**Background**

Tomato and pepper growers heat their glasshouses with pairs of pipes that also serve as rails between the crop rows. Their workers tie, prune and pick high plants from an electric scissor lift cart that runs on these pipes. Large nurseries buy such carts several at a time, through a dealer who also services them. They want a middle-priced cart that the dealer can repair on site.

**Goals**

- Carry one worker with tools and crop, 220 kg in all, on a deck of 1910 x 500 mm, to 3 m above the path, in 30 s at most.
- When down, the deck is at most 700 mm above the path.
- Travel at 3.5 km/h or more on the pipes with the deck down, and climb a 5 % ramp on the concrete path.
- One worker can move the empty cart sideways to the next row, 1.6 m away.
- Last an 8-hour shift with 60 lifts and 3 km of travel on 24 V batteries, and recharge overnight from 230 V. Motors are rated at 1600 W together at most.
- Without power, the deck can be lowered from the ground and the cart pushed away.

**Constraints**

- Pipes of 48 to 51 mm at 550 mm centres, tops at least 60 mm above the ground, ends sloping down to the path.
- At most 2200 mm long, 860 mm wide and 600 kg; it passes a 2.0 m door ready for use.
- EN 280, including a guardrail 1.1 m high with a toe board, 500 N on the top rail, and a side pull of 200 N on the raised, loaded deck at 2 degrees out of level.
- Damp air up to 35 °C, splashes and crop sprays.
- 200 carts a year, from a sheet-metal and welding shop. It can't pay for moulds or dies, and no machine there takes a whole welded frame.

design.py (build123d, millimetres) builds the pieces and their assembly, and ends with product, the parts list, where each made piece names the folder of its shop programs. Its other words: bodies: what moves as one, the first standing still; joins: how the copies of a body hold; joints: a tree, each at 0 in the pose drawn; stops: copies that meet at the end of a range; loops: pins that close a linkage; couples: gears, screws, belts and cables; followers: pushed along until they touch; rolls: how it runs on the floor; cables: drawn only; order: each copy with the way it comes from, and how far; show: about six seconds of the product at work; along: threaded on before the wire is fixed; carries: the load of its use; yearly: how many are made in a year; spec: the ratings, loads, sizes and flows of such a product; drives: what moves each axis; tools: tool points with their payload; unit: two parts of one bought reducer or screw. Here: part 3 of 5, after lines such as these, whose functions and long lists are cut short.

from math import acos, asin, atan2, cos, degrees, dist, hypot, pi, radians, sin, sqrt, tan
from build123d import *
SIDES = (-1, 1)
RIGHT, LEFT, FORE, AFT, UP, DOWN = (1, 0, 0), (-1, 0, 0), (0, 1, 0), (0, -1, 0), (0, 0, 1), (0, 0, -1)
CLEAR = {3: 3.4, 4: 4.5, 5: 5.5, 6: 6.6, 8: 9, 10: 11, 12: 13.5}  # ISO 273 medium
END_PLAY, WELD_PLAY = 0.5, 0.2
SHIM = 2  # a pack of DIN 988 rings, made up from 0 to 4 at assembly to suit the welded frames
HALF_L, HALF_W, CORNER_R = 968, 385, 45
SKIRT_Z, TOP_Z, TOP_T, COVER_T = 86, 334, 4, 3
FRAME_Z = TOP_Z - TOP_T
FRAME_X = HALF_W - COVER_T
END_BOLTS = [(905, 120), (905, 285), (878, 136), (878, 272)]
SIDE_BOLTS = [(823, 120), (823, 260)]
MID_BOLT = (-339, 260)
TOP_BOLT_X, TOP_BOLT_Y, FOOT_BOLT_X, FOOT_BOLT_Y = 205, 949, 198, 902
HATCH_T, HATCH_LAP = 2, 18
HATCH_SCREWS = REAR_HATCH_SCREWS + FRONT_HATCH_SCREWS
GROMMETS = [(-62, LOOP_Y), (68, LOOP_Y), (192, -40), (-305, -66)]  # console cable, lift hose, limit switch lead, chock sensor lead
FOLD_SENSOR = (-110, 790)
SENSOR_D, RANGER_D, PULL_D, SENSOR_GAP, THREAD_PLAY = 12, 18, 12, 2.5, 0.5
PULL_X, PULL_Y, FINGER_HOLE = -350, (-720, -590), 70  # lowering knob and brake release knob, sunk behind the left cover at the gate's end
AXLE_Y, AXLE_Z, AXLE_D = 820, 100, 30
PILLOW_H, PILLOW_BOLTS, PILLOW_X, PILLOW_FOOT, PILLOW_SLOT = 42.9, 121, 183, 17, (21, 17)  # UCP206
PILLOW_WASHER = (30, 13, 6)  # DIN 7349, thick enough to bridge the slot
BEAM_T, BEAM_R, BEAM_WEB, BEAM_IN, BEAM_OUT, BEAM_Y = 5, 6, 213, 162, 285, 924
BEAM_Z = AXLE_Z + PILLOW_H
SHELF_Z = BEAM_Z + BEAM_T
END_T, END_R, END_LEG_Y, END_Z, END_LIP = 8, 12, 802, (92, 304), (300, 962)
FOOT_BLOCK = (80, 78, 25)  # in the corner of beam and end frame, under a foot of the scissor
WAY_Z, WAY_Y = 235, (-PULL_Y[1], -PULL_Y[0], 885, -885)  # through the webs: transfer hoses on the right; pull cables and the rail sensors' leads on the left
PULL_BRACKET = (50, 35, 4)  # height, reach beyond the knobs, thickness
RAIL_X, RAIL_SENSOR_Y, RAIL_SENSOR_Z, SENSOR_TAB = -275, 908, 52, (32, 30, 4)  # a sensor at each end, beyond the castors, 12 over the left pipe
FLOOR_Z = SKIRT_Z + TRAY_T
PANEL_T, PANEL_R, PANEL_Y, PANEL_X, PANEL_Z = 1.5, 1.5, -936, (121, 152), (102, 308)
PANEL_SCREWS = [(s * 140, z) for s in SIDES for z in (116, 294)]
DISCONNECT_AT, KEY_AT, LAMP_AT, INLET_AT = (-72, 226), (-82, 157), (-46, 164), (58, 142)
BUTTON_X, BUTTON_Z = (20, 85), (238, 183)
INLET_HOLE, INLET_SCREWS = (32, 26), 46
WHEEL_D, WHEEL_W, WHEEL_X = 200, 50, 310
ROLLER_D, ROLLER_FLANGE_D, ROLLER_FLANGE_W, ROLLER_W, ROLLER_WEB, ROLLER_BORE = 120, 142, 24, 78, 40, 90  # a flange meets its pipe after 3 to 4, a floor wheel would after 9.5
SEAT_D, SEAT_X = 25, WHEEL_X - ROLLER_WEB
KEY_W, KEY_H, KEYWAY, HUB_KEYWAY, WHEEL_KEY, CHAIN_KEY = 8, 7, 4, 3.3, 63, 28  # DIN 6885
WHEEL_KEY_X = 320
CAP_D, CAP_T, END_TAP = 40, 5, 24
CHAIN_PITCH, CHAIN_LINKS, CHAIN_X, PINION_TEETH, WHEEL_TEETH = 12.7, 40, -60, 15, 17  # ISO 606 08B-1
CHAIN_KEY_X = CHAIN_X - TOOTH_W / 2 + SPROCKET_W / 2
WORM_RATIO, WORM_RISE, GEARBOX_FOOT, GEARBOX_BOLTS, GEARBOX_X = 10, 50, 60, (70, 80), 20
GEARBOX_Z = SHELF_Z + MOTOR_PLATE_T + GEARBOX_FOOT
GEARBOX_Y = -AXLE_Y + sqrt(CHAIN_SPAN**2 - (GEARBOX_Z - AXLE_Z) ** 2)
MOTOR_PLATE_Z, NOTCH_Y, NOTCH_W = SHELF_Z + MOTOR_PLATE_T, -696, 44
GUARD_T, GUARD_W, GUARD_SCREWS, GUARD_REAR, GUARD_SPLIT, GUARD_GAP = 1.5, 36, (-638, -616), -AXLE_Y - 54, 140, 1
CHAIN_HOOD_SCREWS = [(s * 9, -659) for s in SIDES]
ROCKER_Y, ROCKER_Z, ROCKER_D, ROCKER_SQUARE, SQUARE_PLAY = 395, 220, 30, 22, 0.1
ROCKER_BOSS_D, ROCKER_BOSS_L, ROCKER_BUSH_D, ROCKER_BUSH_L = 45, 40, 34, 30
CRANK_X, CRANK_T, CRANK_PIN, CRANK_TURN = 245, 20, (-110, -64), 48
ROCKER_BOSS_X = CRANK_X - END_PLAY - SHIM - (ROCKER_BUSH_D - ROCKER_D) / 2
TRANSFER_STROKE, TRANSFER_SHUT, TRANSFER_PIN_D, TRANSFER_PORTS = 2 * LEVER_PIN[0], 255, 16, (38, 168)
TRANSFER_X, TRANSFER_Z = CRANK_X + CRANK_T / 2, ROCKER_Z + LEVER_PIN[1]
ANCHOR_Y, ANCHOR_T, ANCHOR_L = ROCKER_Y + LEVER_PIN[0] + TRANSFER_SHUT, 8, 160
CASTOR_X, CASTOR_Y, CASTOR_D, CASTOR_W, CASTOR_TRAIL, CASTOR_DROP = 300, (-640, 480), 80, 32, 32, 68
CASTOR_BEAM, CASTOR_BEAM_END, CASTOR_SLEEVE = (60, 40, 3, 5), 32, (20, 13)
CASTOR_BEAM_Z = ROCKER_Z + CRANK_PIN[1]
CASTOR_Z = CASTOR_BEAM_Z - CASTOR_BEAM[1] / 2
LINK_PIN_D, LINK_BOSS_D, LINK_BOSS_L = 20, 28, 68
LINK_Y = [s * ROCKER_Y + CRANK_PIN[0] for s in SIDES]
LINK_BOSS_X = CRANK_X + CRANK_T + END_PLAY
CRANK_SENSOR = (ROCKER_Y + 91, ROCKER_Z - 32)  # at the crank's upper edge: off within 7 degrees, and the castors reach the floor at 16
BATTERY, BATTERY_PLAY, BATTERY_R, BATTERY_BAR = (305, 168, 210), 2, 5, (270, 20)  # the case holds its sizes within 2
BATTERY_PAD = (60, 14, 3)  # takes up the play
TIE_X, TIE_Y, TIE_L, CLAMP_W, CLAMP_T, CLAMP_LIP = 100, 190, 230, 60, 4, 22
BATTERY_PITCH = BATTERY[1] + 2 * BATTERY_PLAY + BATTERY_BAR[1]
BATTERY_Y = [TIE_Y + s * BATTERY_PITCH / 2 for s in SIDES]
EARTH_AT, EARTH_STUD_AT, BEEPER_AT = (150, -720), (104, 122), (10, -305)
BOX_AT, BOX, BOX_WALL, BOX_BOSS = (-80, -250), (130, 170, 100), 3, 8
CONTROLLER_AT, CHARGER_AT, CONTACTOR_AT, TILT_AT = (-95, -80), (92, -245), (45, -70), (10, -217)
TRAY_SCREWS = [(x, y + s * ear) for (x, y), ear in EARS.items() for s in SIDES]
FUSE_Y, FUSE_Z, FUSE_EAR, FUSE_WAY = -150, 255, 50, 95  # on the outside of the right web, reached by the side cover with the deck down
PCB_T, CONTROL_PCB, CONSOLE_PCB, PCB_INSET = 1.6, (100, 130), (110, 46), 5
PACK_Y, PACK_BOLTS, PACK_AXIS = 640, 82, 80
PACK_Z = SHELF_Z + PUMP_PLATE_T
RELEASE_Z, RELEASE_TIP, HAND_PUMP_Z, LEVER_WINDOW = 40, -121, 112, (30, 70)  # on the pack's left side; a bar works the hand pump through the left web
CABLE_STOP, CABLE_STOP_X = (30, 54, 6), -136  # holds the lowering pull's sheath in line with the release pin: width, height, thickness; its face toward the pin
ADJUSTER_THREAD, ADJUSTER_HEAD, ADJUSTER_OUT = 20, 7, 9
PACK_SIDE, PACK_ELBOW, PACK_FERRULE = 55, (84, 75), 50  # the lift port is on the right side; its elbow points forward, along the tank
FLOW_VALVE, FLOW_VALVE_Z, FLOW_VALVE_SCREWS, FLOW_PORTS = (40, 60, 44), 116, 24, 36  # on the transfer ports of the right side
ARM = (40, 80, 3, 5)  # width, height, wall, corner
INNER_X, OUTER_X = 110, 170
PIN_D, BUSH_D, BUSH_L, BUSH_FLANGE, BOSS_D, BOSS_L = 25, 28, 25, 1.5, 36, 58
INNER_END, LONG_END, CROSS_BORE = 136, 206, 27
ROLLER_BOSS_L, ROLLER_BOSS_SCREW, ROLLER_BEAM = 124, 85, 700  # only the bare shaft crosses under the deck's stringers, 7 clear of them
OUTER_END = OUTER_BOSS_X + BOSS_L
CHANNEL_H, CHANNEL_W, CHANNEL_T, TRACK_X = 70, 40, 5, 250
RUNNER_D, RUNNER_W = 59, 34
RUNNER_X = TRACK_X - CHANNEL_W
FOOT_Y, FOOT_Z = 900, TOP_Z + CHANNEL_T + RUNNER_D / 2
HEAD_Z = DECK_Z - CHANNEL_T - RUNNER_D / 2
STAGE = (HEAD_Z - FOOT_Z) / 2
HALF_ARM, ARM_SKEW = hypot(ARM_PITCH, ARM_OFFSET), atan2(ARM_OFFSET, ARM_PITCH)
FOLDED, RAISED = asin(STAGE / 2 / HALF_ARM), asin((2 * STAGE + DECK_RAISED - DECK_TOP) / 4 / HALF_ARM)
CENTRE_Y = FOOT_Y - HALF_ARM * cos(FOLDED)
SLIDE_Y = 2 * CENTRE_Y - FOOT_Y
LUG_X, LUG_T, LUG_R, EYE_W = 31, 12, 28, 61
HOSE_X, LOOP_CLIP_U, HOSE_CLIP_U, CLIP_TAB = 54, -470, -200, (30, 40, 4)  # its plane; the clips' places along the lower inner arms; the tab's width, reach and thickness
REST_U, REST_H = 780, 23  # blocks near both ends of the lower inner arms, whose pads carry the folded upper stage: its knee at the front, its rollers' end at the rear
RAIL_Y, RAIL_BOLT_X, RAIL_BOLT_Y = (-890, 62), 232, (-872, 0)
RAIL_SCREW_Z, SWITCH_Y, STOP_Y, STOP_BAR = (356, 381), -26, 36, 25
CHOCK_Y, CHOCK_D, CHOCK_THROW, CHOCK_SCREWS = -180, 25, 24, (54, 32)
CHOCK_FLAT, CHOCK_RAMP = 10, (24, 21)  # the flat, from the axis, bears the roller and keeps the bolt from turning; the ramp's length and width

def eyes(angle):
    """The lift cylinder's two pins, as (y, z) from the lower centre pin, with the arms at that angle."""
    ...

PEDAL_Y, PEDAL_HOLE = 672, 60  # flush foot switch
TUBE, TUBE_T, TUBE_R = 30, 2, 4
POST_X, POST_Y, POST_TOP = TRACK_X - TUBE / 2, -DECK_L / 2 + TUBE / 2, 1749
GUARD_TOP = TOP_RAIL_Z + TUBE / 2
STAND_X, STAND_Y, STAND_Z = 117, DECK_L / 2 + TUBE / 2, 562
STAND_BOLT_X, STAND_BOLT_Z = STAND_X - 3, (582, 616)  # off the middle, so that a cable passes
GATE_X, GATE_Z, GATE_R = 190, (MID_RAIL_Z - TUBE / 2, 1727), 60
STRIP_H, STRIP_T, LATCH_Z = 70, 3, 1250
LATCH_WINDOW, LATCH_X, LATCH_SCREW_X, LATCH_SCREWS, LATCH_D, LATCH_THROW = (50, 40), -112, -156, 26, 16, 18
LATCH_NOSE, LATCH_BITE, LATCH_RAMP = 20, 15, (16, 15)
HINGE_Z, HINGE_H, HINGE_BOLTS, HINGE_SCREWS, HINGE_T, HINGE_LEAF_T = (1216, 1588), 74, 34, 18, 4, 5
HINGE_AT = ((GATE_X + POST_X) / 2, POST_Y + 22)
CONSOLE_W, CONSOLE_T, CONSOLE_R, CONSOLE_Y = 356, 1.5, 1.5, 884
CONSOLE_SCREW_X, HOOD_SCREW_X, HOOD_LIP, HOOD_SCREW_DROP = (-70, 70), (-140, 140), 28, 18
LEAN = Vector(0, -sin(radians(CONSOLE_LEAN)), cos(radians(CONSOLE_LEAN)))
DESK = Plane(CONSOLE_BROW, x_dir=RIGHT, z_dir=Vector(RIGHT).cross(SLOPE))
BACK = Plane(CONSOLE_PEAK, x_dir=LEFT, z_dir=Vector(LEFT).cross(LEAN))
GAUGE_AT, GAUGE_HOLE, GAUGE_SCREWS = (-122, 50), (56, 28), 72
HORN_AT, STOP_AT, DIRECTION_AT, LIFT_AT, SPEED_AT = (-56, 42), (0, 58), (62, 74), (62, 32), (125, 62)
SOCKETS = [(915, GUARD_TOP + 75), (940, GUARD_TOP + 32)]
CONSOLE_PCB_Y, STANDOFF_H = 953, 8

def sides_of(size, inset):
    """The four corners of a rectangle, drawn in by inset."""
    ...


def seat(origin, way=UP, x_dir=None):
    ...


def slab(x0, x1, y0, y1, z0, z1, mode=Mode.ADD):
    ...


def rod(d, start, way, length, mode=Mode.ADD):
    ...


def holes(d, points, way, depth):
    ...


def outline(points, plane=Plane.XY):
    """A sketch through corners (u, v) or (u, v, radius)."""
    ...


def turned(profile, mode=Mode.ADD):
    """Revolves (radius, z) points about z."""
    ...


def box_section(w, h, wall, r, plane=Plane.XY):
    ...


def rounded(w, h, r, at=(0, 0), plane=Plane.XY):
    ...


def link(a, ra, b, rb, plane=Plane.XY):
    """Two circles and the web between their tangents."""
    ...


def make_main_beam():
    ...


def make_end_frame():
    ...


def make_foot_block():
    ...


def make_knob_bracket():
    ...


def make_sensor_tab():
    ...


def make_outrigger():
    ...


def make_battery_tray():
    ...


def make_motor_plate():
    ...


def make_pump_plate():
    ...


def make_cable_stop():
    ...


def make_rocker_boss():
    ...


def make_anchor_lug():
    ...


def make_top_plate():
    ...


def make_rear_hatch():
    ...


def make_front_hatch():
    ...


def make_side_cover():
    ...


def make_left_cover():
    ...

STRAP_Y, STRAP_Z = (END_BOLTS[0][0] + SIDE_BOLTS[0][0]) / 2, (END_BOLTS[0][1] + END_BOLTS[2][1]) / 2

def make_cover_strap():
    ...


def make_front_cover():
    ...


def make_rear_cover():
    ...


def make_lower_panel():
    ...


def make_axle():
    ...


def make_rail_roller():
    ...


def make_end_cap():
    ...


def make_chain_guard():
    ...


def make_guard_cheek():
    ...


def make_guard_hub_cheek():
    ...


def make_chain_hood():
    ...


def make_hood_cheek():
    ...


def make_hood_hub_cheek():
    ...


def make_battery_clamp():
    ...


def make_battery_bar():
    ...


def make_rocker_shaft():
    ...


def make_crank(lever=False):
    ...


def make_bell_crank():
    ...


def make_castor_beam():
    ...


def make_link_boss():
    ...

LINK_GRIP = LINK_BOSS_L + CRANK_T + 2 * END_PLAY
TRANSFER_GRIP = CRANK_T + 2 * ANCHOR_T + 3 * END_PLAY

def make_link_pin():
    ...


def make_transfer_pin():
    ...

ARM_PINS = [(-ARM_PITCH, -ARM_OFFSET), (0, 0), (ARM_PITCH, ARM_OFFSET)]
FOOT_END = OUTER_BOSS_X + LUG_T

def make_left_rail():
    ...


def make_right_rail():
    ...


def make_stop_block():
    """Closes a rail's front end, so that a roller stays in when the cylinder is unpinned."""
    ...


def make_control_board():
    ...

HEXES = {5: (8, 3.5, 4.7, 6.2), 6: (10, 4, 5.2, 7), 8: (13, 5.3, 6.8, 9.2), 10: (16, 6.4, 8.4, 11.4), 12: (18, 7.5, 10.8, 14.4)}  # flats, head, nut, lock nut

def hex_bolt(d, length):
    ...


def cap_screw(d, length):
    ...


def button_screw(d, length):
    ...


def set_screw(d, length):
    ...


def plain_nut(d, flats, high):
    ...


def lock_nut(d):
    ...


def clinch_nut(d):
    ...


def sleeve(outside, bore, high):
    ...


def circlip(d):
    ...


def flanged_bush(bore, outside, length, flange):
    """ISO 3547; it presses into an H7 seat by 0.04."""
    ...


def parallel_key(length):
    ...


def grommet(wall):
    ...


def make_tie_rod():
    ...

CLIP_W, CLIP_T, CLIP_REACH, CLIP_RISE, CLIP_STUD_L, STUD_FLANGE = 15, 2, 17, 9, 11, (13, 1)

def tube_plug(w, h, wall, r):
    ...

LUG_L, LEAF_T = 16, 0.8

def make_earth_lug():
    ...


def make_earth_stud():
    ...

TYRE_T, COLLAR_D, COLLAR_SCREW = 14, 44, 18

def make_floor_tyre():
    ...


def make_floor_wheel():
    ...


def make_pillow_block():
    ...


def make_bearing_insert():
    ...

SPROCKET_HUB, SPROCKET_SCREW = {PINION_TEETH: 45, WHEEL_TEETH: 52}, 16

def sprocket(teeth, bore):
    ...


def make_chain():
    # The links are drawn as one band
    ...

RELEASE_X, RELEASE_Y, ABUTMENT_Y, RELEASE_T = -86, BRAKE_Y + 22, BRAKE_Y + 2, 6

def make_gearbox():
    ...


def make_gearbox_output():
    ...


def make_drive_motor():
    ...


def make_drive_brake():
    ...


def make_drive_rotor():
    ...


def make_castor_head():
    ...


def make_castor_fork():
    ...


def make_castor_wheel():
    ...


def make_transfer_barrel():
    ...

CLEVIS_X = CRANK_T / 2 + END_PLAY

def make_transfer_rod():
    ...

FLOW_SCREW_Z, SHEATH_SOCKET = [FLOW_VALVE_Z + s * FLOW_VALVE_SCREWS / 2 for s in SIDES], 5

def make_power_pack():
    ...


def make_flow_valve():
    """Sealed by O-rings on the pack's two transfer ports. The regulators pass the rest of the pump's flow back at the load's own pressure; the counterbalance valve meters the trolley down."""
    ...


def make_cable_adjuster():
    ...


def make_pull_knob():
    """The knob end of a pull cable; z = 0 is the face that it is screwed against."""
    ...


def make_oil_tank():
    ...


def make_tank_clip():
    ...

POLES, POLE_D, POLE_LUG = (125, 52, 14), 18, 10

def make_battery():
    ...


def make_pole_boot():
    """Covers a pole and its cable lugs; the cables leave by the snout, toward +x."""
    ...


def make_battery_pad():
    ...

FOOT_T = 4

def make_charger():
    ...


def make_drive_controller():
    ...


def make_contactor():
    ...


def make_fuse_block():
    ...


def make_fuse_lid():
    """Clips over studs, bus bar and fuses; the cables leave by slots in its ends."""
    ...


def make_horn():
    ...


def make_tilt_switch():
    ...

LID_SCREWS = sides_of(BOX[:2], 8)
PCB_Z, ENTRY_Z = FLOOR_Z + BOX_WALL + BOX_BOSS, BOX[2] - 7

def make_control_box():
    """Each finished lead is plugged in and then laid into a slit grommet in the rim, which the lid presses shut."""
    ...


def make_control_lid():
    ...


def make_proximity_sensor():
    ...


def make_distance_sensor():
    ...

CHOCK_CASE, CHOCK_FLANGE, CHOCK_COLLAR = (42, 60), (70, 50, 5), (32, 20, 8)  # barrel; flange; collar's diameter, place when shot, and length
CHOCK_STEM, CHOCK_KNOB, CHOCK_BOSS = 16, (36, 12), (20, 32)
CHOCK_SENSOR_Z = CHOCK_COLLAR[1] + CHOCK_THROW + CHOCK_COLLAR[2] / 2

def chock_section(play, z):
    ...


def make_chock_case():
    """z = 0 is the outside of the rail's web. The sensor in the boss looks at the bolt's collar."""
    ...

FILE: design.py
def make_chock_bolt():
    """Drawn back, on its catch. The empty deck presses the roller on its flat with 2.5 kN; under 100 N on the ramp push it aside."""
    (collar, shot, thick), (long, wide), tip, knob = CHOCK_COLLAR, CHOCK_RAMP, 1 - CHANNEL_T, CHOCK_CASE[1] + CHOCK_THROW + 2
    with BuildPart() as bolt:
        extrude(chock_section(0, tip), shot + CHOCK_THROW - tip)
        rod(collar, (0, 0, shot + CHOCK_THROW), UP, thick)
        rod(CHOCK_STEM, (0, 0, shot + CHOCK_THROW), UP, knob - shot - CHOCK_THROW)
        turned([(0, knob), (CHOCK_KNOB[0] / 2, knob, 3), (CHOCK_KNOB[0] / 2, knob + CHOCK_KNOB[1], 5), (0, knob + CHOCK_KNOB[1])])
        extrude(outline([(-CHOCK_D / 2, tip), (wide - CHOCK_D / 2, tip), (-CHOCK_D / 2, tip + long)], Plane.XZ), CHOCK_D, both=True, mode=Mode.SUBTRACT)
    return bolt.part


# The limit switch opens after 2 mm and has 8 at full height; at the end of the cylinder's stroke it has 13.
SWITCH_X, SWITCH_FACE, PLUNGER_PRESS, PLUNGER_TRAVEL = TRACK_X - CHANNEL_T - 15, -74, 8, 15
PLUNGER_TIP = FOOT_Y - 2 * HALF_ARM * cos(RAISED) + RUNNER_D / 2 - PLUNGER_PRESS


def make_limit_switch():
    with BuildPart() as switch:
        slab(-15, 15, SWITCH_FACE, SWITCH_Y + 10, -21, 21)
        rod(10.1, (0, SWITCH_FACE, 0), FORE, 4, Mode.SUBTRACT)
        rod(14.1, (0, SWITCH_FACE + 4, 0), FORE, 5 + PLUNGER_TRAVEL, Mode.SUBTRACT)
        holes(6, [(15, SWITCH_Y, z - FOOT_Z) for z in RAIL_SCREW_Z], LEFT, 12)
    return switch.part


def make_limit_plunger():
    with BuildPart() as plunger:
        rod(10, (0, PLUNGER_TIP, 0), FORE, SWITCH_FACE + 4 - PLUNGER_TIP)
        rod(14, (0, SWITCH_FACE + 4, 0), FORE, 5)
    return plunger.part


BARREL_L, SOCKET_L, BEZEL_H = 42, 22, 7


def panel_barrel(bezel=29, high=BEZEL_H, length=BARREL_L):
    """What all 22 mm controls have: a bezel on z = 0, a threaded barrel and the contacts behind it."""
    turned([(0, -length), (10, -length), (10, -14), (11, -14), (11, 0), (bezel / 2, 0), (bezel / 2, high - 1), (bezel / 2 - 1, high), (0, high)])


def make_control_body():
    with BuildPart() as body:
        panel_barrel()
    return body.part


def make_button_cap():
    with BuildPart() as cap:
        turned([(0, BEZEL_H), (13, BEZEL_H), (13, BEZEL_H + 6, 2), (0, BEZEL_H + 6)])
    return cap.part


def make_stop_head():
    with BuildPart() as head:
        turned([(0, BEZEL_H), (11, BEZEL_H), (11, 22), (20, 24), (20, 38, 7), (0, 40)])
    return head.part


def make_pointer_knob():
    with BuildPart() as knob:
        rod(26, (0, 0, BEZEL_H), UP, 6)
        extrude(rounded(9, 28, 3, plane=Plane.XY.offset(BEZEL_H)), 20)
    return knob.part


def make_speed_knob():
    with BuildPart() as knob:
        turned([(0, BEZEL_H), (16, BEZEL_H), (16, BEZEL_H + 4), (13, BEZEL_H + 5), (12, BEZEL_H + 20, 2), (0, BEZEL_H + 20)])
    return knob.part


def make_lift_lever():
    with BuildPart() as lever:
        turned([(0, BEZEL_H), (8, BEZEL_H), (3, BEZEL_H + 6), (5, BEZEL_H + 22, 2), (0, BEZEL_H + 22)])
    return lever.part


def make_main_key():
    with BuildPart() as key:
        rod(18, (0, 0, BEZEL_H), UP, 2)
        extrude(link((0, BEZEL_H + 5), 5, (0, BEZEL_H + 18), 11, Plane.YZ), 1.2, both=True)
        extrude(link((-8, BEZEL_H + 20), 4, (-32, BEZEL_H + 20), 9, Plane.YZ), 1.2, both=True)  # spare key
    return key.part


def make_lamp():
    with BuildPart() as lamp:
        panel_barrel(26, 5)
    return lamp.part


def make_socket():
    with BuildPart() as socket:
        panel_barrel(24, 9, SOCKET_L)
        extrude(rounded(28, 28, 3), 2)
        holes(16, [(0, 0, 2)], UP, 7)
    return socket.part


def make_disconnect():
    with BuildPart() as switch:
        slab(-28, 28, -30, 30, -70, -PANEL_T)
        rod(22, (0, 0, -PANEL_T), UP, 10)
        rod(8, (0, 0, 0), UP, 28)
        for s in SIDES:
            rod(12, (s * 15, 0, -70), DOWN, 10)
    return switch.part


def make_disconnect_knob():
    with BuildPart() as knob:
        turned([(4, 16), (11, 16), (13, 24), (32, 26), (32, 38, 8), (0, 42), (0, 28), (4, 28)])
    return knob.part


def flanged_unit(hole, screws):
    extrude(rounded(screws + 12, hole[1] + 12, 4), 3)
    extrude(rounded(hole[0] - 1, hole[1] - 1, 3), -28)
    holes(CLEAR[4], [(s * screws / 2, 0, 0) for s in SIDES], UP, 3)


C14 = [(-12, -8), (12, -8), (12, 3), (7, 8), (-7, 8), (-12, 3)]  # IEC 60320 C14
EARTH_PIN = (10, 6)


def make_charging_inlet():
    with BuildPart() as inlet:
        flanged_unit(INLET_HOLE, INLET_SCREWS)
        extrude(outline(C14, Plane.XY.offset(3)), 18, dir=DOWN, mode=Mode.SUBTRACT)
    return inlet.part


def make_inlet_cap():
    with BuildPart() as cap:
        extrude(rounded(*INLET_HOLE, 3, plane=Plane.XY.offset(3)), 3)
        extrude(outline(C14, Plane.XY.offset(3)), 6, dir=DOWN)
    return cap.part


def make_inlet_boot():
    """Shuts in the live terminals"""
    (w, h), back = INLET_HOLE, Plane.XY.offset(-PANEL_T)
    with BuildPart() as boot:
        extrude(rounded(w + 3, h + 3, 5, plane=back), -40)
        extrude(rounded(w - 1, h - 1, 3, plane=back), -37, mode=Mode.SUBTRACT)
        holes(7.5, [(0, 0, 0)], DOWN, 45)
        holes(3.5, [(*EARTH_PIN, 0)], DOWN, 45)
    return boot.part


def make_boot_tie():
    with BuildPart() as tie:
        extrude(box_section(INLET_HOLE[0] + 5, INLET_HOLE[1] + 5, 1, 6, Plane.XY.offset(-15)), -5)
    return tie.part


def make_battery_gauge():
    with BuildPart() as gauge:
        flanged_unit(GAUGE_HOLE, GAUGE_SCREWS)
        extrude(rounded(GAUGE_HOLE[0] + 4, GAUGE_HOLE[1] + 8, 3), 7)
    return gauge.part


def make_foot_switch():
    r = PEDAL_HOLE / 2 - 0.5
    with BuildPart() as switch:
        turned([(0, -24), (r, -24), (r, 0), (r + 6, 0), (r + 4, 1.2), (0, 1.2)])
    return switch.part


# Bought gate fittings

HINGE_FACE, KNUCKLE_D, KNUCKLE_HALF = POST_Y - TUBE / 2 - HINGE_AT[1], 13, 18


def make_hinge_plate():
    half, post_x = HINGE_H / 2, POST_X - HINGE_AT[0]
    with BuildPart() as plate:
        slab(-28, post_x + TUBE / 2, HINGE_FACE - HINGE_T, HINGE_FACE, -half, half)
        slab(-3, 3, HINGE_FACE, 0, -half, half)
        Cylinder(KNUCKLE_D / 2, HINGE_H)
        slab(-8, 8, -9, 8, -KNUCKLE_HALF, KNUCKLE_HALF, Mode.SUBTRACT)
        Cylinder(3, HINGE_H)
        holes(CLEAR[6], [(post_x, HINGE_FACE, s * HINGE_BOLTS / 2) for s in SIDES], AFT, HINGE_T)
    return plate.part


def make_hinge_leaf():
    half, gate_x, face = KNUCKLE_HALF - 0.1, GATE_X - HINGE_AT[0], HINGE_FACE + TUBE
    with BuildPart() as leaf:
        slab(gate_x - 10, 0, face, face + HINGE_LEAF_T, -half, half)
        Cylinder(KNUCKLE_D / 2, 2 * half)
        Cylinder(3.03, 2 * half, mode=Mode.SUBTRACT)
        holes(CLEAR[6], [(gate_x, face, s * HINGE_SCREWS / 2) for s in SIDES], FORE, HINGE_LEAF_T)
    return leaf.part


LATCH_FACE, LATCH_BACK, LATCH_TIP = STRIP_T - TUBE / 2, TUBE / 2 - 2, TUBE / 2 - POST_X - LATCH_BITE
FINGER_X, FINGER_H, RIB_W, RIB_PROUD = LATCH_X - LATCH_WINDOW[0] / 2, 36, 9, 10
SLIDE_X, SLIDE_T, SLIDE_H = (FINGER_X - 6, LATCH_X + RIB_W), 14, 46


def make_latch_case():
    """Open on both sides of the gate; its nose guides the bolt through the hoop."""
    with BuildPart() as case:
        slab(LATCH_SCREW_X - 16, SLIDE_X[1] + LATCH_THROW + 8, LATCH_FACE, LATCH_BACK, -28, 28)
        rod(LATCH_NOSE, (LATCH_SCREW_X, 0, 0), LEFT, LATCH_SCREW_X + GATE_X + TUBE / 2)
        slab(FINGER_X, SLIDE_X[1] + LATCH_THROW + 0.05, LATCH_FACE, LATCH_BACK, -FINGER_H / 2 - 0.1, FINGER_H / 2 + 0.1, Mode.SUBTRACT)
        slab(SLIDE_X[0] - 0.05, SLIDE_X[1] + LATCH_THROW + 0.05, -SLIDE_T / 2 - 0.1, SLIDE_T / 2 + 0.1, -SLIDE_H / 2 - 0.1, SLIDE_H / 2 + 0.1, Mode.SUBTRACT)
        rod(LATCH_D + 0.1, (FINGER_X, 0, 0), LEFT, FINGER_X - LATCH_TIP, Mode.SUBTRACT)
        holes(4, [(LATCH_SCREW_X, LATCH_FACE, s * LATCH_SCREWS / 2) for s in SIDES], FORE, 10)
    return case.part


def make_latch_bolt():
    """A finger goes into the slide's eye from either side, and pulls on the rib."""
    r, (long, wide) = LATCH_D / 2, LATCH_RAMP
    with BuildPart() as bolt:
        slab(*SLIDE_X, -SLIDE_T / 2, SLIDE_T / 2, -SLIDE_H / 2, SLIDE_H / 2)
        slab(FINGER_X, LATCH_X, -SLIDE_T, SLIDE_T, -FINGER_H / 2, FINGER_H / 2, Mode.SUBTRACT)
        slab(LATCH_X, LATCH_X + RIB_W, LATCH_FACE + 0.2, LATCH_BACK + RIB_PROUD, -FINGER_H / 2, FINGER_H / 2)
        rod(LATCH_D, (SLIDE_X[0], 0, 0), LEFT, SLIDE_X[0] - LATCH_TIP)
        extrude(outline([(LATCH_TIP, -r), (LATCH_TIP + long, -r), (LATCH_TIP, wide - r)]), r, both=True, mode=Mode.SUBTRACT)
    return bolt.part


# Where the links stand

TILT = Rot(degrees(FOLDED - ARM_SKEW), 0, 0)
TURNED = Rot(0, 0, 180)
LOWER, UPPER = (Pos(0, CENTRE_Y, FOOT_Z + STAGE * k) for k in (0.5, 1.5))
LOWER_OUTER, LOWER_INNER, UPPER_OUTER, UPPER_INNER = LOWER * TILT, LOWER * TURNED * TILT, UPPER * TILT, UPPER * TURNED * TILT
BASE_PIN, ROD_PIN = (LOWER.position + Vector(0, *p) for p in eyes(FOLDED))
LIFT_WAY = (ROD_PIN - BASE_PIN).normalized()
CYLINDER = seat(BASE_PIN, LIFT_WAY, RIGHT)
TRANSFER = seat((TRANSFER_X, ANCHOR_Y, TRANSFER_Z), AFT, RIGHT)
GEARBOX = Pos(GEARBOX_X, GEARBOX_Y, GEARBOX_Z)
PACK = Pos(0, PACK_Y, PACK_Z)
CASTORS = [(s * CASTOR_X, y, CASTOR_Z) for s in SIDES for y in CASTOR_Y]
CASTOR_FORKS = [Pos(p) * (TURNED if p[0] < 0 else Location()) for p in CASTORS]  # unloaded, they turn outward, to their pegs' side, and clear the pipes
CASTOR_AXLES = [(fork * Pos(CASTOR_TRAIL, 0, -CASTOR_DROP)).position for fork in CASTOR_FORKS]
AXLES = [seat((0, s * AXLE_Y, AXLE_Z), RIGHT, UP) for s in SIDES]
PINION = seat((CHAIN_X, GEARBOX_Y, GEARBOX_Z), RIGHT, UP)
SPROCKET = AXLES[0] * Pos(0, 0, CHAIN_X)
KNEE_Z = FOOT_Z + STAGE
ROLLERS = [(s * RUNNER_X, SLIDE_Y, z) for z in (FOOT_Z, HEAD_Z) for s in SIDES]
CRANK_SENSOR_AT = seat((SENSOR_GAP - CRANK_X, -CRANK_SENSOR[0], CRANK_SENSOR[1]), LEFT)
FOLD_SENSOR_AT = seat((*FOLD_SENSOR, TOP_Z + 13))
RAIL_SENSORS = [(RAIL_X, k * RAIL_SENSOR_Y) for k in SIDES]
RAIL_SENSORS_AT = [seat((*at, RAIL_SENSOR_Z), DOWN) for at in RAIL_SENSORS]
RANGER_NUTS = [seat((*at, z), way, RIGHT) for at, low, t in [(FOLD_SENSOR, FRAME_Z, TOP_T)] + [(at, END_Z[0], SENSOR_TAB[2]) for at in RAIL_SENSORS] for z, way in ((low, DOWN), (low + t, UP))]
FLOW_VALVE_AT = PACK * Pos(PACK_SIDE, 0, FLOW_VALVE_Z)
CABLE_STOP_AT = PACK * seat((CABLE_STOP_X - CABLE_STOP[2], 0, RELEASE_Z), LEFT, FORE)
BRAKE_STOP_AT = GEARBOX * seat((RELEASE_X, ABUTMENT_Y, WORM_RISE), AFT, RIGHT)
ADJUSTERS = [stop * Pos(0, 0, ADJUSTER_OUT) for stop in (CABLE_STOP_AT, BRAKE_STOP_AT)]
REAR_POLE, FRONT_POLE = BATTERY_Y[0] - POLES[1], BATTERY_Y[1] + POLES[1]
POLE_BOOTS = [seat((s * POLES[0], y, FLOOR_Z + BATTERY[2]), UP, way) for s, y, way in ((-1, REAR_POLE, FORE), (1, REAR_POLE, AFT), (-1, FRONT_POLE, AFT), (1, FRONT_POLE, RIGHT))]
PULLS = [seat((PULL_X, y, WAY_Z), LEFT) for y in PULL_Y]
FUSES = seat((BEAM_WEB + BEAM_T, FUSE_Y, FUSE_Z), RIGHT, DOWN)
CHOCK = seat((-TRACK_X, CHOCK_Y, FOOT_Z), LEFT, FORE)
CHOCK_SENSOR_AT = CHOCK * seat((CHOCK_COLLAR[0] / 2 + SENSOR_GAP, 0, CHOCK_SENSOR_Z), LEFT)
CHOCK_WAY = -FUSE_Y - FUSE_WAY
WEB_WAYS = [(-1, -y, WAY_Z) for y in WAY_Y] + [(-1, CHOCK_WAY, FUSE_Z)] + [(1, y, WAY_Z) for y in WAY_Y[:2]] + [(1, FUSE_Y + s * FUSE_WAY, FUSE_Z) for s in SIDES]
GATE = Pos(0, POST_Y, 0)
LATCH = Pos(0, POST_Y, LATCH_Z)


def across(x, y=0, z=0):
    """Stands a flat piece that is drawn in the side view on the plane at x."""
    return seat((x, y, z), RIGHT, FORE)


def outward(s, x, y, z, x_dir=UP):
    return seat((s * x, y, z), (s, 0, 0), x_dir)


def on_panel(at):
    return seat((at[0], PANEL_Y, at[1]), AFT, RIGHT)


def on_desk(at):
    return Location(DESK) * Pos(*at)


def on_tray(at):
    return Pos(*at, FLOOR_Z)


def behind(place, depth):
    return place * Pos(0, 0, -depth) * Rot(180, 0, 0)


def on_axles(x):
    return [outward(s, x, k * AXLE_Y, AXLE_Z) for k in SIDES for s in SIDES]


def on_rockers(x):
    return [outward(s, x, k * ROCKER_Y, ROCKER_Z) for k in SIDES for s in SIDES]


def both_ends(frame, x, pin):
    return [frame * outward(s, x, *pin) for s in SIDES]


def on_tube(frame, pin, inward):
    """A cross tube's place, with its tapped hole toward the arm's middle or away from it."""
    return frame * seat((0, *pin), RIGHT, FORE if (pin[0] < 0) == inward else AFT)


def on_arm(frame, x, u, v):
    """The stud of a clip that holds a cable at u, v on the side of an arm, in the gap between the inner and the outer arms."""
    way, edge = (1 if (x > 0) == (abs(x) == INNER_X) else -1), (1 if v > 0 else -1)
    return frame * seat((x + way * ARM[0] / 2, u, v - edge * CLIP_REACH), (way, 0, 0), (0, way * edge, 0))


def on_top(x, u, v, side):
    """The stud of a clip on the lower inner frame, on a face at the height v. It holds its cable at x across the trolley, and stands on that side of it."""
    return LOWER_INNER * seat((-x - side * CLIP_REACH, u, v), UP, (0, -side, 0))


SHORT_TUBES = [(LOWER_INNER, ARM_PINS[0]), (LOWER_INNER, ARM_PINS[2]), (UPPER_INNER, ARM_PINS[0])]
LONG_TUBES = [(LOWER_OUTER, ARM_PINS[0]), (UPPER_OUTER, ARM_PINS[2])]
TUBE_SEATS = [on_tube(frame, pin, k != 3) for k, (frame, pin) in enumerate(SHORT_TUBES + LONG_TUBES)]
ROLLER_BOSSES = [UPPER_INNER * outward(s, LONG_END - ROLLER_BOSS_L, *ARM_PINS[2], FORE) for s in SIDES]
SET_SCREW_SEATS = [TUBE_SEATS[3]] + [p * Pos(0, 0, ROLLER_BOSS_SCREW) for p in ROLLER_BOSSES]
BUSH_SEATS = [p for tubes, x in ((SHORT_TUBES, INNER_END), ([LONG_TUBES[0], (UPPER_INNER, ARM_PINS[2]), LONG_TUBES[1]], LONG_END)) for frame, pin in tubes for p in both_ends(frame, x, pin)]
SHIM_SEATS = [p * Pos(0, 0, BUSH_FLANGE) for p in BUSH_SEATS + [p for frame in (LOWER_INNER, UPPER_INNER) for p in both_ends(frame, INNER_END, (0, 0))]]
TRUNK_D, HOSE_D, TRUNK_V = 7, 12, 28
# The trunk lands on the cross beam, and goes over the top of the left inner arm to its outer side.
TRUNK_CLIPS = ([on_top(GROMMETS[0][0], LOOP_CLIP_U, ARM[0] / 2, 1), on_top(-100, -300, ARM[1] / 2, -1), on_top(-INNER_X - ARM[0] / 2, -120, ARM[1] / 2, 1)]
               + [on_arm(LOWER_INNER, INNER_X, u, TRUNK_V) for u in (150, 500)] + [on_arm(UPPER_OUTER, -OUTER_X, u, TRUNK_V) for u in (-600, -200, 150, 450)])
HOSE_CLIPS = [on_top(HOSE_X, u, ARM[0] / 2, side) for u, side in ((LOOP_CLIP_U, -1), (HOSE_CLIP_U, 1))]
RESTS = [LOWER_INNER * Pos(s * INNER_X, k * REST_U, ARM[1] / 2) for k in SIDES for s in SIDES]

PIN_BOSSES = [(LOWER_OUTER, ARM_PINS[1]), (LOWER_OUTER, ARM_PINS[2]), (UPPER_OUTER, ARM_PINS[1]), (UPPER_OUTER, ARM_PINS[0])]
CENTRE_PINS = [frame * outward(s, OUTER_END, 0, 0, DOWN) for frame in (LOWER_OUTER, UPPER_OUTER) for s in SIDES]
KNEE_SHAFTS = [LOWER_OUTER * outward(1, OUTER_END, *ARM_PINS[2], DOWN), UPPER_OUTER * outward(1, OUTER_END, *ARM_PINS[0], UP)]
FLAGS = CENTRE_PINS + KNEE_SHAFTS + [outward(1, FOOT_END, FOOT_Y, FOOT_Z, UP), outward(1, TRACK_X, FOOT_Y, HEAD_Z, AFT)]
FLAG_GAP = OUTER_END - OUTER_X - ARM[0] / 2
EYE_PINS = [seat(p - Vector(LUG_X + LUG_T, 0, 0), RIGHT) for p in (BASE_PIN, ROD_PIN)]
LINK_PINS = [seat((s * (LINK_BOSS_X + LINK_BOSS_L), y, CASTOR_BEAM_Z), (-s, 0, 0)) for s in SIDES for y in LINK_Y]
TRANSFER_PINS = [seat((TRANSFER_X + CLEVIS_X + ANCHOR_T, y, TRANSFER_Z), LEFT) for y in (ANCHOR_Y, ANCHOR_Y - TRANSFER_SHUT)]
PILLOWS = [seat((s * PILLOW_X, k * AXLE_Y, AXLE_Z), (-s, 0, 0), UP) for k in SIDES for s in SIDES]
BATTERY_PADS = ([seat((0, y + s * (BATTERY[1] / 2 + BATTERY_PLAY), FLOOR_Z + BATTERY_BAR[1] / 2), (0, -s, 0), RIGHT) for y in BATTERY_Y for s in SIDES]
                + [seat((s * (BATTERY[0] / 2 + BATTERY_PLAY), TIE_Y, FLOOR_Z + BATTERY[2] - BATTERY_PAD[1]), (-s, 0, 0), FORE) for s in SIDES])
PILLOW_HOLES = [(s * PILLOW_X, k * AXLE_Y + j * PILLOW_BOLTS / 2) for k in SIDES for s in SIDES for j in SIDES]
GEARBOX_HOLES = [(GEARBOX_X + x, GEARBOX_Y + y) for x, y in sides_of(GEARBOX_BOLTS, 0)]
RAIL_HOLES = [(s * RAIL_BOLT_X, y) for s in SIDES for y in RAIL_BOLT_Y]
SPIGOTS = [(s, y) for s in SIDES for y in (POST_Y, 0)]
HINGE_HOLES = lambda pitch: [z + s * pitch / 2 for z in HINGE_Z for s in SIDES]
HINGE_SEATS = [seat((POST_X, POST_Y - TUBE / 2, z), AFT) for z in HINGE_HOLES(HINGE_BOLTS)]
LEAF_SEATS = [seat((GATE_X, POST_Y + TUBE / 2, z), FORE) for z in HINGE_HOLES(HINGE_SCREWS)]
STAND_SEATS = [seat((s * STAND_BOLT_X, STAND_Y + TUBE / 2, z), FORE) for s in SIDES for z in STAND_BOLT_Z]
GLANDS = [Pos(s * STAND_X, STAND_Y, GUARD_TOP + CONSOLE_T) for s in SIDES]
CHEEKS = [across(CHAIN_X - GUARD_W / 2 - GUARD_T), across(CHAIN_X + GUARD_W / 2)]
GREEN, YELLOW = ([on_panel((x, z)) for x in BUTTON_X] for z in BUTTON_Z)
SOCKET_SEATS = [outward(1, CONSOLE_W / 2, y, z, LEAN) for y, z in SOCKETS]
PANEL_CONTROLS = GREEN + YELLOW + [on_panel(KEY_AT), on_panel(LAMP_AT)]
DESK_CONTROLS = [on_desk(at) for at in (HORN_AT, STOP_AT, DIRECTION_AT, LIFT_AT, SPEED_AT)]
INLET_HOLES = [on_panel(INLET_AT) * Pos(s * INLET_SCREWS / 2) for s in SIDES]
GAUGE_HOLES = [on_desk(GAUGE_AT) * Pos(s * GAUGE_SCREWS / 2) for s in SIDES]
HOOD_HOLES = [Location(BACK) * Pos(x, -HOOD_SCREW_DROP) for x in HOOD_SCREW_X]
EARTH_POINTS = [seat((EARTH_STUD_AT[0], PANEL_Y + PANEL_T, EARTH_STUD_AT[1]), FORE, LEFT), Pos(*EARTH_AT, MOTOR_PLATE_Z) * TURNED]
CONSOLE_PCB_HOLES = [(x, CONSOLE_PCB_Y + y) for x, y in sides_of(CONSOLE_PCB, PCB_INSET)]

if __name__ == "__main__":
    def copies(piece, places):
        return [place * piece for place in places]

    m8x12, m8x20, m10x20, m6x12, m5x8, m4x8, m3x6 = hex_bolt(8, 12), hex_bolt(8, 20), hex_bolt(10, 20), hex_bolt(6, 12), button_screw(5, 8), button_screw(4, 8), button_screw(3, 6)
    control_body, button_cap, panel_nut, pivot_bush = make_control_body(), make_button_cap(), plain_nut(22, 27, 5), flanged_bush(PIN_D, BUSH_D, BUSH_L, 35)
    assembly = Compound(children=[
        *copies(make_main_beam(), [TURNED, Location()]),  # Main beam
        *copies(make_end_frame(), [TURNED, Location()]),  # End frame
        *copies(make_outrigger(), [Pos(0, 0, MID_BOLT[1]) * Rot(0, a, 0) for a in (180, 0)]),  # Outrigger
        *copies(make_foot_block(), [Pos(0, 0, FRAME_Z - FOOT_BLOCK[2] / 2) * Rot(0, a, 0) for a in (180, 0)]),  # Foot block
        Pos(0, 0, WAY_Z) * make_knob_bracket(),  # Knob bracket-1
        *copies(make_sensor_tab(), [Pos(*at, END_Z[0]) * turn for at, turn in zip(RAIL_SENSORS, (Location(), TURNED))]),  # Sensor tab
        Location() * make_battery_tray(),  # Battery tray-1
        *copies(make_battery_bar(), [Pos(0, TIE_Y + k * BATTERY_PITCH, FLOOR_Z + BATTERY_BAR[1] / 2) for k in (-1, 0, 1)]),  # Battery bar
        Pos(0, 0, SHELF_Z) * make_motor_plate(),  # Motor plate-1
        *copies(sleeve(10, 5.3, LEAF_T), EARTH_POINTS),  # Earth lock washer
        *copies(make_earth_lug(), [p * Pos(0, 0, LEAF_T) for p in EARTH_POINTS]),  # Earth lug
        EARTH_POINTS[0] * Pos(0, 0, -PANEL_T) * make_earth_stud(),  # Earth stud-1
        EARTH_POINTS[0] * Pos(0, 0, 2 * LEAF_T) * plain_nut(5, 8, 4.7),  # Earth nut-1
        EARTH_POINTS[1] * Pos(0, 0, 2 * LEAF_T) * m5x8,  # Earth screw-1
        Pos(0, PACK_Y, SHELF_Z) * make_pump_plate(),  # Pump plate-1
        across(CABLE_STOP_X - CABLE_STOP[2], PACK_Y, PACK_Z) * make_cable_stop(),  # Cable stop-1
        *copies(make_cable_adjuster(), ADJUSTERS),  # Cable adjuster
        *copies(plain_nut(6, HEXES[6][0], HEXES[6][2]), [CABLE_STOP_AT, BRAKE_STOP_AT]),  # Adjuster nut
        *copies(make_rocker_boss(), on_rockers(ROCKER_BOSS_X - ROCKER_BOSS_L)),  # Rocker boss
        *copies(flanged_bush(ROCKER_D, ROCKER_BUSH_D, ROCKER_BUSH_L, 45), on_rockers(ROCKER_BOSS_X)),  # Rocker bush
        *copies(sleeve(42, ROCKER_D, SHIM), on_rockers(CRANK_X - END_PLAY - SHIM)),  # Rocker shim
        *copies(make_anchor_lug(), [across(x, ANCHOR_Y, TRANSFER_Z) for x in (TRANSFER_X - CLEVIS_X - ANCHOR_T, TRANSFER_X + CLEVIS_X)]),  # Anchor lug
        *copies(plain_nut(8, 14, 6.5), [seat((x, y, FRAME_Z - BEAM_T), DOWN, FORE) for x, y in RAIL_HOLES]),  # Weld nut
        Pos(0, 0, FRAME_Z) * make_top_plate(),  # Top plate-1
        *copies(m8x12, [Pos(s * TOP_BOLT_X, -TOP_BOLT_Y, TOP_Z) for s in SIDES]),  # Top bolt
        Pos(0, 0, TOP_Z) * make_rear_hatch(),  # Rear hatch-1
        Pos(0, 0, TOP_Z) * make_front_hatch(),  # Front hatch-1
        *copies(m4x8, [Pos(x, y, TOP_Z + HATCH_T) for x, y in HATCH_SCREWS]),  # Hatch screw
        *copies(grommet(TOP_T), [Pos(x, y, TOP_Z) for x, y in GROMMETS]),  # Top grommet
        *copies(grommet(BEAM_T), [outward(s, BEAM_WEB + BEAM_T, y, z) for s, y, z in WEB_WAYS]),  # Beam grommet
        across(FRAME_X) * make_side_cover(),  # Side cover-1
        across(-HALF_W) * make_left_cover(),  # Left cover-1
        *copies(make_cover_strap(), [seat((s * (FRAME_X - END_T / 2) - k * END_T / 2, k * STRAP_Y, STRAP_Z), (k, 0, 0), (0, k, 0)) for s in SIDES for k in SIDES]),  # Cover strap
        Location() * make_front_cover(),  # Front cover-1
        TURNED * make_rear_cover(),  # Rear cover-1
        *copies(m8x12, [outward(s, HALF_W, y, z) for s in SIDES for y, z in [MID_BOLT] + [(k * y, z) for k in SIDES for y, z in SIDE_BOLTS + END_BOLTS]]),  # Cover bolt
        Location() * make_lower_panel(),  # Lower panel-1
        *copies(clinch_nut(6), [seat((x, -HALF_L + COVER_T + PANEL_T, z), FORE) for x, z in PANEL_SCREWS]),  # Panel clinch nut
        *copies(button_screw(6, 10), [seat((x, -HALF_L, z), AFT) for x, z in PANEL_SCREWS]),  # Panel screw
        *copies(control_body, GREEN),  # Up button
        *copies(button_cap, GREEN),  # Green cap
        *copies(control_body, YELLOW + DESK_CONTROLS[:1]),  # Yellow button
        *copies(button_cap, YELLOW + DESK_CONTROLS[:1]),  # Yellow cap
        on_panel(KEY_AT) * control_body,  # Key switch-1
        on_panel(KEY_AT) * make_main_key(),  # Main key-1
        on_panel(LAMP_AT) * make_lamp(),  # Lamp-1
        on_panel(DISCONNECT_AT) * make_disconnect(),  # Emergency disconnect-1
        on_panel(DISCONNECT_AT) * make_disconnect_knob(),  # Emergency stop knob-1
        *copies(panel_nut, [behind(p, PANEL_T) for p in PANEL_CONTROLS + DESK_CONTROLS + SOCKET_SEATS] + [on_panel(DISCONNECT_AT)]),  # Panel nut
        on_panel(INLET_AT) * make_charging_inlet(),  # Charging inlet-1
        on_panel(INLET_AT) * make_inlet_cap(),  # Inlet cap-1
        on_panel(INLET_AT) * make_inlet_boot(),  # Inlet boot-1
        on_panel(INLET_AT) * make_boot_tie(),  # Boot tie-1
        *copies(clinch_nut(4), [behind(p, PANEL_T) for p in INLET_HOLES + GAUGE_HOLES] + [behind(p, 2 * CONSOLE_T) for p in HOOD_HOLES]),  # Small clinch nut
        *copies(m4x8, [p * Pos(0, 0, 3) for p in INLET_HOLES + GAUGE_HOLES] + HOOD_HOLES),  # Small screw, nylon patch
        # Running gear and drive
        *copies(make_axle(), AXLES),  # Axle
        *copies(make_pillow_block(), PILLOWS),  # Pillow block
        *copies(make_bearing_insert(), PILLOWS),  # Bearing insert
        *copies(set_screw(6, 6), [p * seat((-AXLE_D / 2 - 6, 0, COLLAR_SCREW), LEFT) for p in PILLOWS]),  # Bearing set screw
        *copies(sleeve(*PILLOW_WASHER), [seat((x, y, BEAM_Z - PILLOW_FOOT), DOWN) for x, y in PILLOW_HOLES]),  # Pillow washer
        *copies(hex_bolt(12, 45), [seat((x, y, BEAM_Z - PILLOW_FOOT - PILLOW_WASHER[2]), DOWN) for x, y in PILLOW_HOLES]),  # Pillow bolt
        *copies(lock_nut(12), [Pos(x, y, SHELF_Z) for x, y in PILLOW_HOLES]),  # Pillow nut
        *copies(parallel_key(WHEEL_KEY), [p * Pos(SEAT_D / 2 - KEYWAY) for p in on_axles(WHEEL_KEY_X)]),  # Wheel key
        *copies(make_rail_roller(), on_axles(WHEEL_X - ROLLER_W)),  # Rail roller
        *copies(make_floor_wheel(), on_axles(WHEEL_X)),  # Floor wheel
        *copies(make_floor_tyre(), on_axles(WHEEL_X)),  # Floor tyre
        *copies(make_end_cap(), on_axles(WHEEL_X + WHEEL_W) + on_rockers(CRANK_X + CRANK_T)),  # End cap
        *copies(m10x20, on_axles(WHEEL_X + WHEEL_W + CAP_T) + on_rockers(CRANK_X + CRANK_T + CAP_T)),  # End bolt, thread lock
        *copies(parallel_key(CHAIN_KEY), [p * Pos(d / 2 - KEYWAY, 0, CHAIN_KEY_X - CHAIN_X) for p, d in ((SPROCKET, AXLE_D), (PINION, SEAT_D))]),  # Sprocket key
        SPROCKET * sprocket(WHEEL_TEETH, AXLE_D),  # Axle sprocket-1
        PINION * sprocket(PINION_TEETH, SEAT_D),  # Motor sprocket-1
        *copies(set_screw(6, 10), [p * seat((-d / 2 - 10, 0, SPROCKET_SCREW), LEFT) for p, d in ((SPROCKET, AXLE_D), (PINION, SEAT_D))]),  # Sprocket set screw
        Pos(CHAIN_X) * make_chain(),  # Chain-1
        Pos(CHAIN_X) * make_chain_guard(),  # Chain guard-1
        CHEEKS[0] * make_guard_cheek(),  # Guard cheek-1
        CHEEKS[1] * make_guard_hub_cheek(),  # Guard hub cheek-1
        Pos(CHAIN_X) * make_chain_hood(),  # Chain hood-1
        CHEEKS[0] * make_hood_cheek(),  # Hood cheek-1
        CHEEKS[1] * make_hood_hub_cheek(),  # Hood hub cheek-1
        *copies(m5x8, [seat((CHAIN_X, y, SHELF_Z - GUARD_T), DOWN) for y in GUARD_SCREWS] + [Pos(CHAIN_X + x, y, MOTOR_PLATE_Z + GUARD_T) for x, y in CHAIN_HOOD_SCREWS]),  # Guard screw
        GEARBOX * make_gearbox(),  # Gearbox-1
        GEARBOX * make_gearbox_output(),  # Gearbox output-1
        GEARBOX * make_drive_motor(),  # Drive motor-1
        GEARBOX * make_drive_brake(),  # Drive brake-1
        GEARBOX * make_drive_rotor(),  # Drive rotor-1
        *copies(sleeve(16, 8.4, 1.6), [seat((x, y, SHELF_Z), DOWN) for x, y in GEARBOX_HOLES]),  # Gearbox washer
        *copies(m8x20, [seat((x, y, SHELF_Z - 1.6), DOWN) for x, y in GEARBOX_HOLES]),  # Gearbox bolt, thread lock
        # Transfer gear
        *copies(make_rocker_shaft(), [across(0, s * ROCKER_Y, ROCKER_Z) for s in SIDES]),  # Rocker shaft
        *copies(make_crank(), [across(x, s * ROCKER_Y, ROCKER_Z) for x, s in ((-CRANK_X - CRANK_T, -1), (CRANK_X, -1), (-CRANK_X - CRANK_T, 1))]),  # Crank
        across(CRANK_X, ROCKER_Y, ROCKER_Z) * make_bell_crank(),  # Bell crank-1
        *copies(make_castor_beam(), [Pos(s * CASTOR_X, 0, CASTOR_BEAM_Z) * Rot(0, a, 0) for s, a in zip(SIDES, (180, 0))]),  # Castor beam
        *copies(tube_plug(*CASTOR_BEAM), [seat((s * CASTOR_X, y + k * CASTOR_BEAM_END, CASTOR_BEAM_Z), (0, k, 0), RIGHT) for s in SIDES for k, y in zip(SIDES, CASTOR_Y)]),  # Beam cap
        *copies(make_link_boss(), [outward(s, LINK_BOSS_X, y, CASTOR_BEAM_Z) for s in SIDES for y in LINK_Y]),  # Link boss
        *copies(make_link_pin(), LINK_PINS),  # Link pin
        *copies(circlip(LINK_PIN_D), [p * Pos(0, 0, LINK_GRIP) for p in LINK_PINS]),  # Link circlip
        *copies(sleeve(*CASTOR_SLEEVE, CASTOR_BEAM[1]), [Pos(p) for p in CASTORS]),  # Castor sleeve
        *copies(make_castor_head(), CASTOR_FORKS),  # Castor head
        *copies(make_castor_fork(), CASTOR_FORKS),  # Castor fork
        *copies(make_castor_wheel(), [seat(p, FORE) for p in CASTOR_AXLES]),  # Castor wheel
        *copies(lock_nut(12), [Pos(x, y, z + CASTOR_BEAM[1]) for x, y, z in CASTORS]),  # Castor nut
        TRANSFER * make_transfer_barrel(),  # Transfer barrel-1
        TRANSFER * make_transfer_rod(),  # Transfer rod-1
        *copies(make_transfer_pin(), TRANSFER_PINS),  # Transfer pin
        *copies(circlip(TRANSFER_PIN_D), [p * Pos(0, 0, TRANSFER_GRIP) for p in TRANSFER_PINS]),  # Transfer circlip
        # Power pack and electrics
        PACK * make_power_pack(),  # Power pack-1
        FLOW_VALVE_AT * make_flow_valve(),  # Transfer flow valve-1
        *copies(cap_screw(6, 50), [PACK * seat((PACK_SIDE + FLOW_VALVE[0], 0, z), RIGHT) for z in FLOW_SCREW_Z]),  # Flow valve screw
        PACK * make_oil_tank(),  # Oil tank-1
        PACK * seat((0, 30.5, PACK_AXIS), FORE, LEFT) * make_tank_clip(),  # Tank clip-1
        *copies(m10x20, [seat((s * PACK_BOLTS / 2, PACK_Y, SHELF_Z), DOWN) for s in SIDES]),  # Pack bolt, thread lock
        PULLS[0] * make_pull_knob(),  # Lowering knob-1
        PULLS[1] * make_pull_knob(),  # Brake knob-1
        *copies(plain_nut(PULL_D, 17, 4), [behind(p, PULL_BRACKET[2]) for p in PULLS]),  # Knob nut
        *copies(make_battery(), [on_tray((0, BATTERY_Y[0])) * TURNED, on_tray((0, BATTERY_Y[1]))]),  # Battery
        *copies(make_pole_boot(), POLE_BOOTS),  # Pole boot
        *copies(make_tie_rod(), [Pos(s * TIE_X, TIE_Y, FLOOR_Z + TIE_L) for s in SIDES]),  # Tie rod
        *copies(make_battery_pad(), BATTERY_PADS),  # Battery pad
        Pos(0, TIE_Y, FLOOR_Z + BATTERY[2]) * make_battery_clamp(),  # Battery clamp-1
        *copies(lock_nut(8), [Pos(s * TIE_X, TIE_Y, FLOOR_Z + BATTERY[2] + CLAMP_T) for s in SIDES]),  # Tie nut
        on_tray(CHARGER_AT) * make_charger(),  # Charger-1
        on_tray(CONTROLLER_AT) * make_drive_controller(),  # Drive controller-1
        on_tray(CONTACTOR_AT) * make_contactor(),  # Contactor-1
        FUSES * make_fuse_block(),  # Fuse block-1
        FUSES * make_fuse_lid(),  # Fuse lid-1
        *copies(m4x8, [FUSES * Pos(0, s * FUSE_EAR, FOOT_T) for s in SIDES]),  # Fuse block screw
        on_tray(TILT_AT) * make_tilt_switch(),  # Tilt switch-1
        on_tray(BEEPER_AT) * make_horn(),  # Horn-1
        on_tray(BOX_AT) * make_control_box(),  # Control box-1
        Pos(*BOX_AT, PCB_Z) * make_control_board(),  # Control board-1
        on_tray(BOX_AT) * Pos(0, 0, BOX[2]) * make_control_lid(),  # Control lid-1
        *copies(m4x8, [on_tray(BOX_AT) * Pos(x, y, BOX[2] + BOX_WALL) for x, y in LID_SCREWS]),  # Lid screw
        *copies(m3x6, [Pos(*BOX_AT) * Pos(x, y, PCB_Z + PCB_T) for x, y in sides_of(CONTROL_PCB, PCB_INSET)] + [Pos(x, y, GUARD_TOP + STANDOFF_H + PCB_T) for x, y in CONSOLE_PCB_HOLES]),  # Board screw
        *copies(m4x8, [Pos(x, y, FLOOR_Z + FOOT_T) for x, y in TRAY_SCREWS]),  # Tray screw
        *copies(make_proximity_sensor(), [CRANK_SENSOR_AT, CHOCK_SENSOR_AT]),  # Proximity sensor
        *copies(plain_nut(SENSOR_D, 17, 4), [seat((-x, -CRANK_SENSOR[0], CRANK_SENSOR[1]), way) for x, way in ((BEAM_WEB, RIGHT), (BEAM_WEB + BEAM_T, LEFT))] + [CHOCK * seat((CHOCK_BOSS[1], 0, CHOCK_SENSOR_Z), RIGHT)]),  # Sensor nut
        *copies(make_distance_sensor(), [FOLD_SENSOR_AT, *RAIL_SENSORS_AT]),  # Distance sensor
        *copies(plain_nut(RANGER_D, 24, 4), RANGER_NUTS),  # Distance sensor nut
        # Scissor base
        Pos(-TRACK_X, 0, TOP_Z) * make_left_rail(),  # Left rail-1
        Pos(TRACK_X, 0, TOP_Z) * make_right_rail(),  # Right rail-1
        *copies(cap_screw(8, 25), [Pos(x, y, TOP_Z + CHANNEL_T) for x, y in RAIL_HOLES]),  # Rail bolt
        *copies(make_stop_block(), [Pos(s * (TRACK_X - CHANNEL_T - STOP_BAR / 2), STOP_Y, sum(RAIL_SCREW_Z) / 2) for s in SIDES]),  # Stop block
        CHOCK * make_chock_case(),  # Chock case-1
        CHOCK * make_chock_bolt(),  # Chock bolt-1
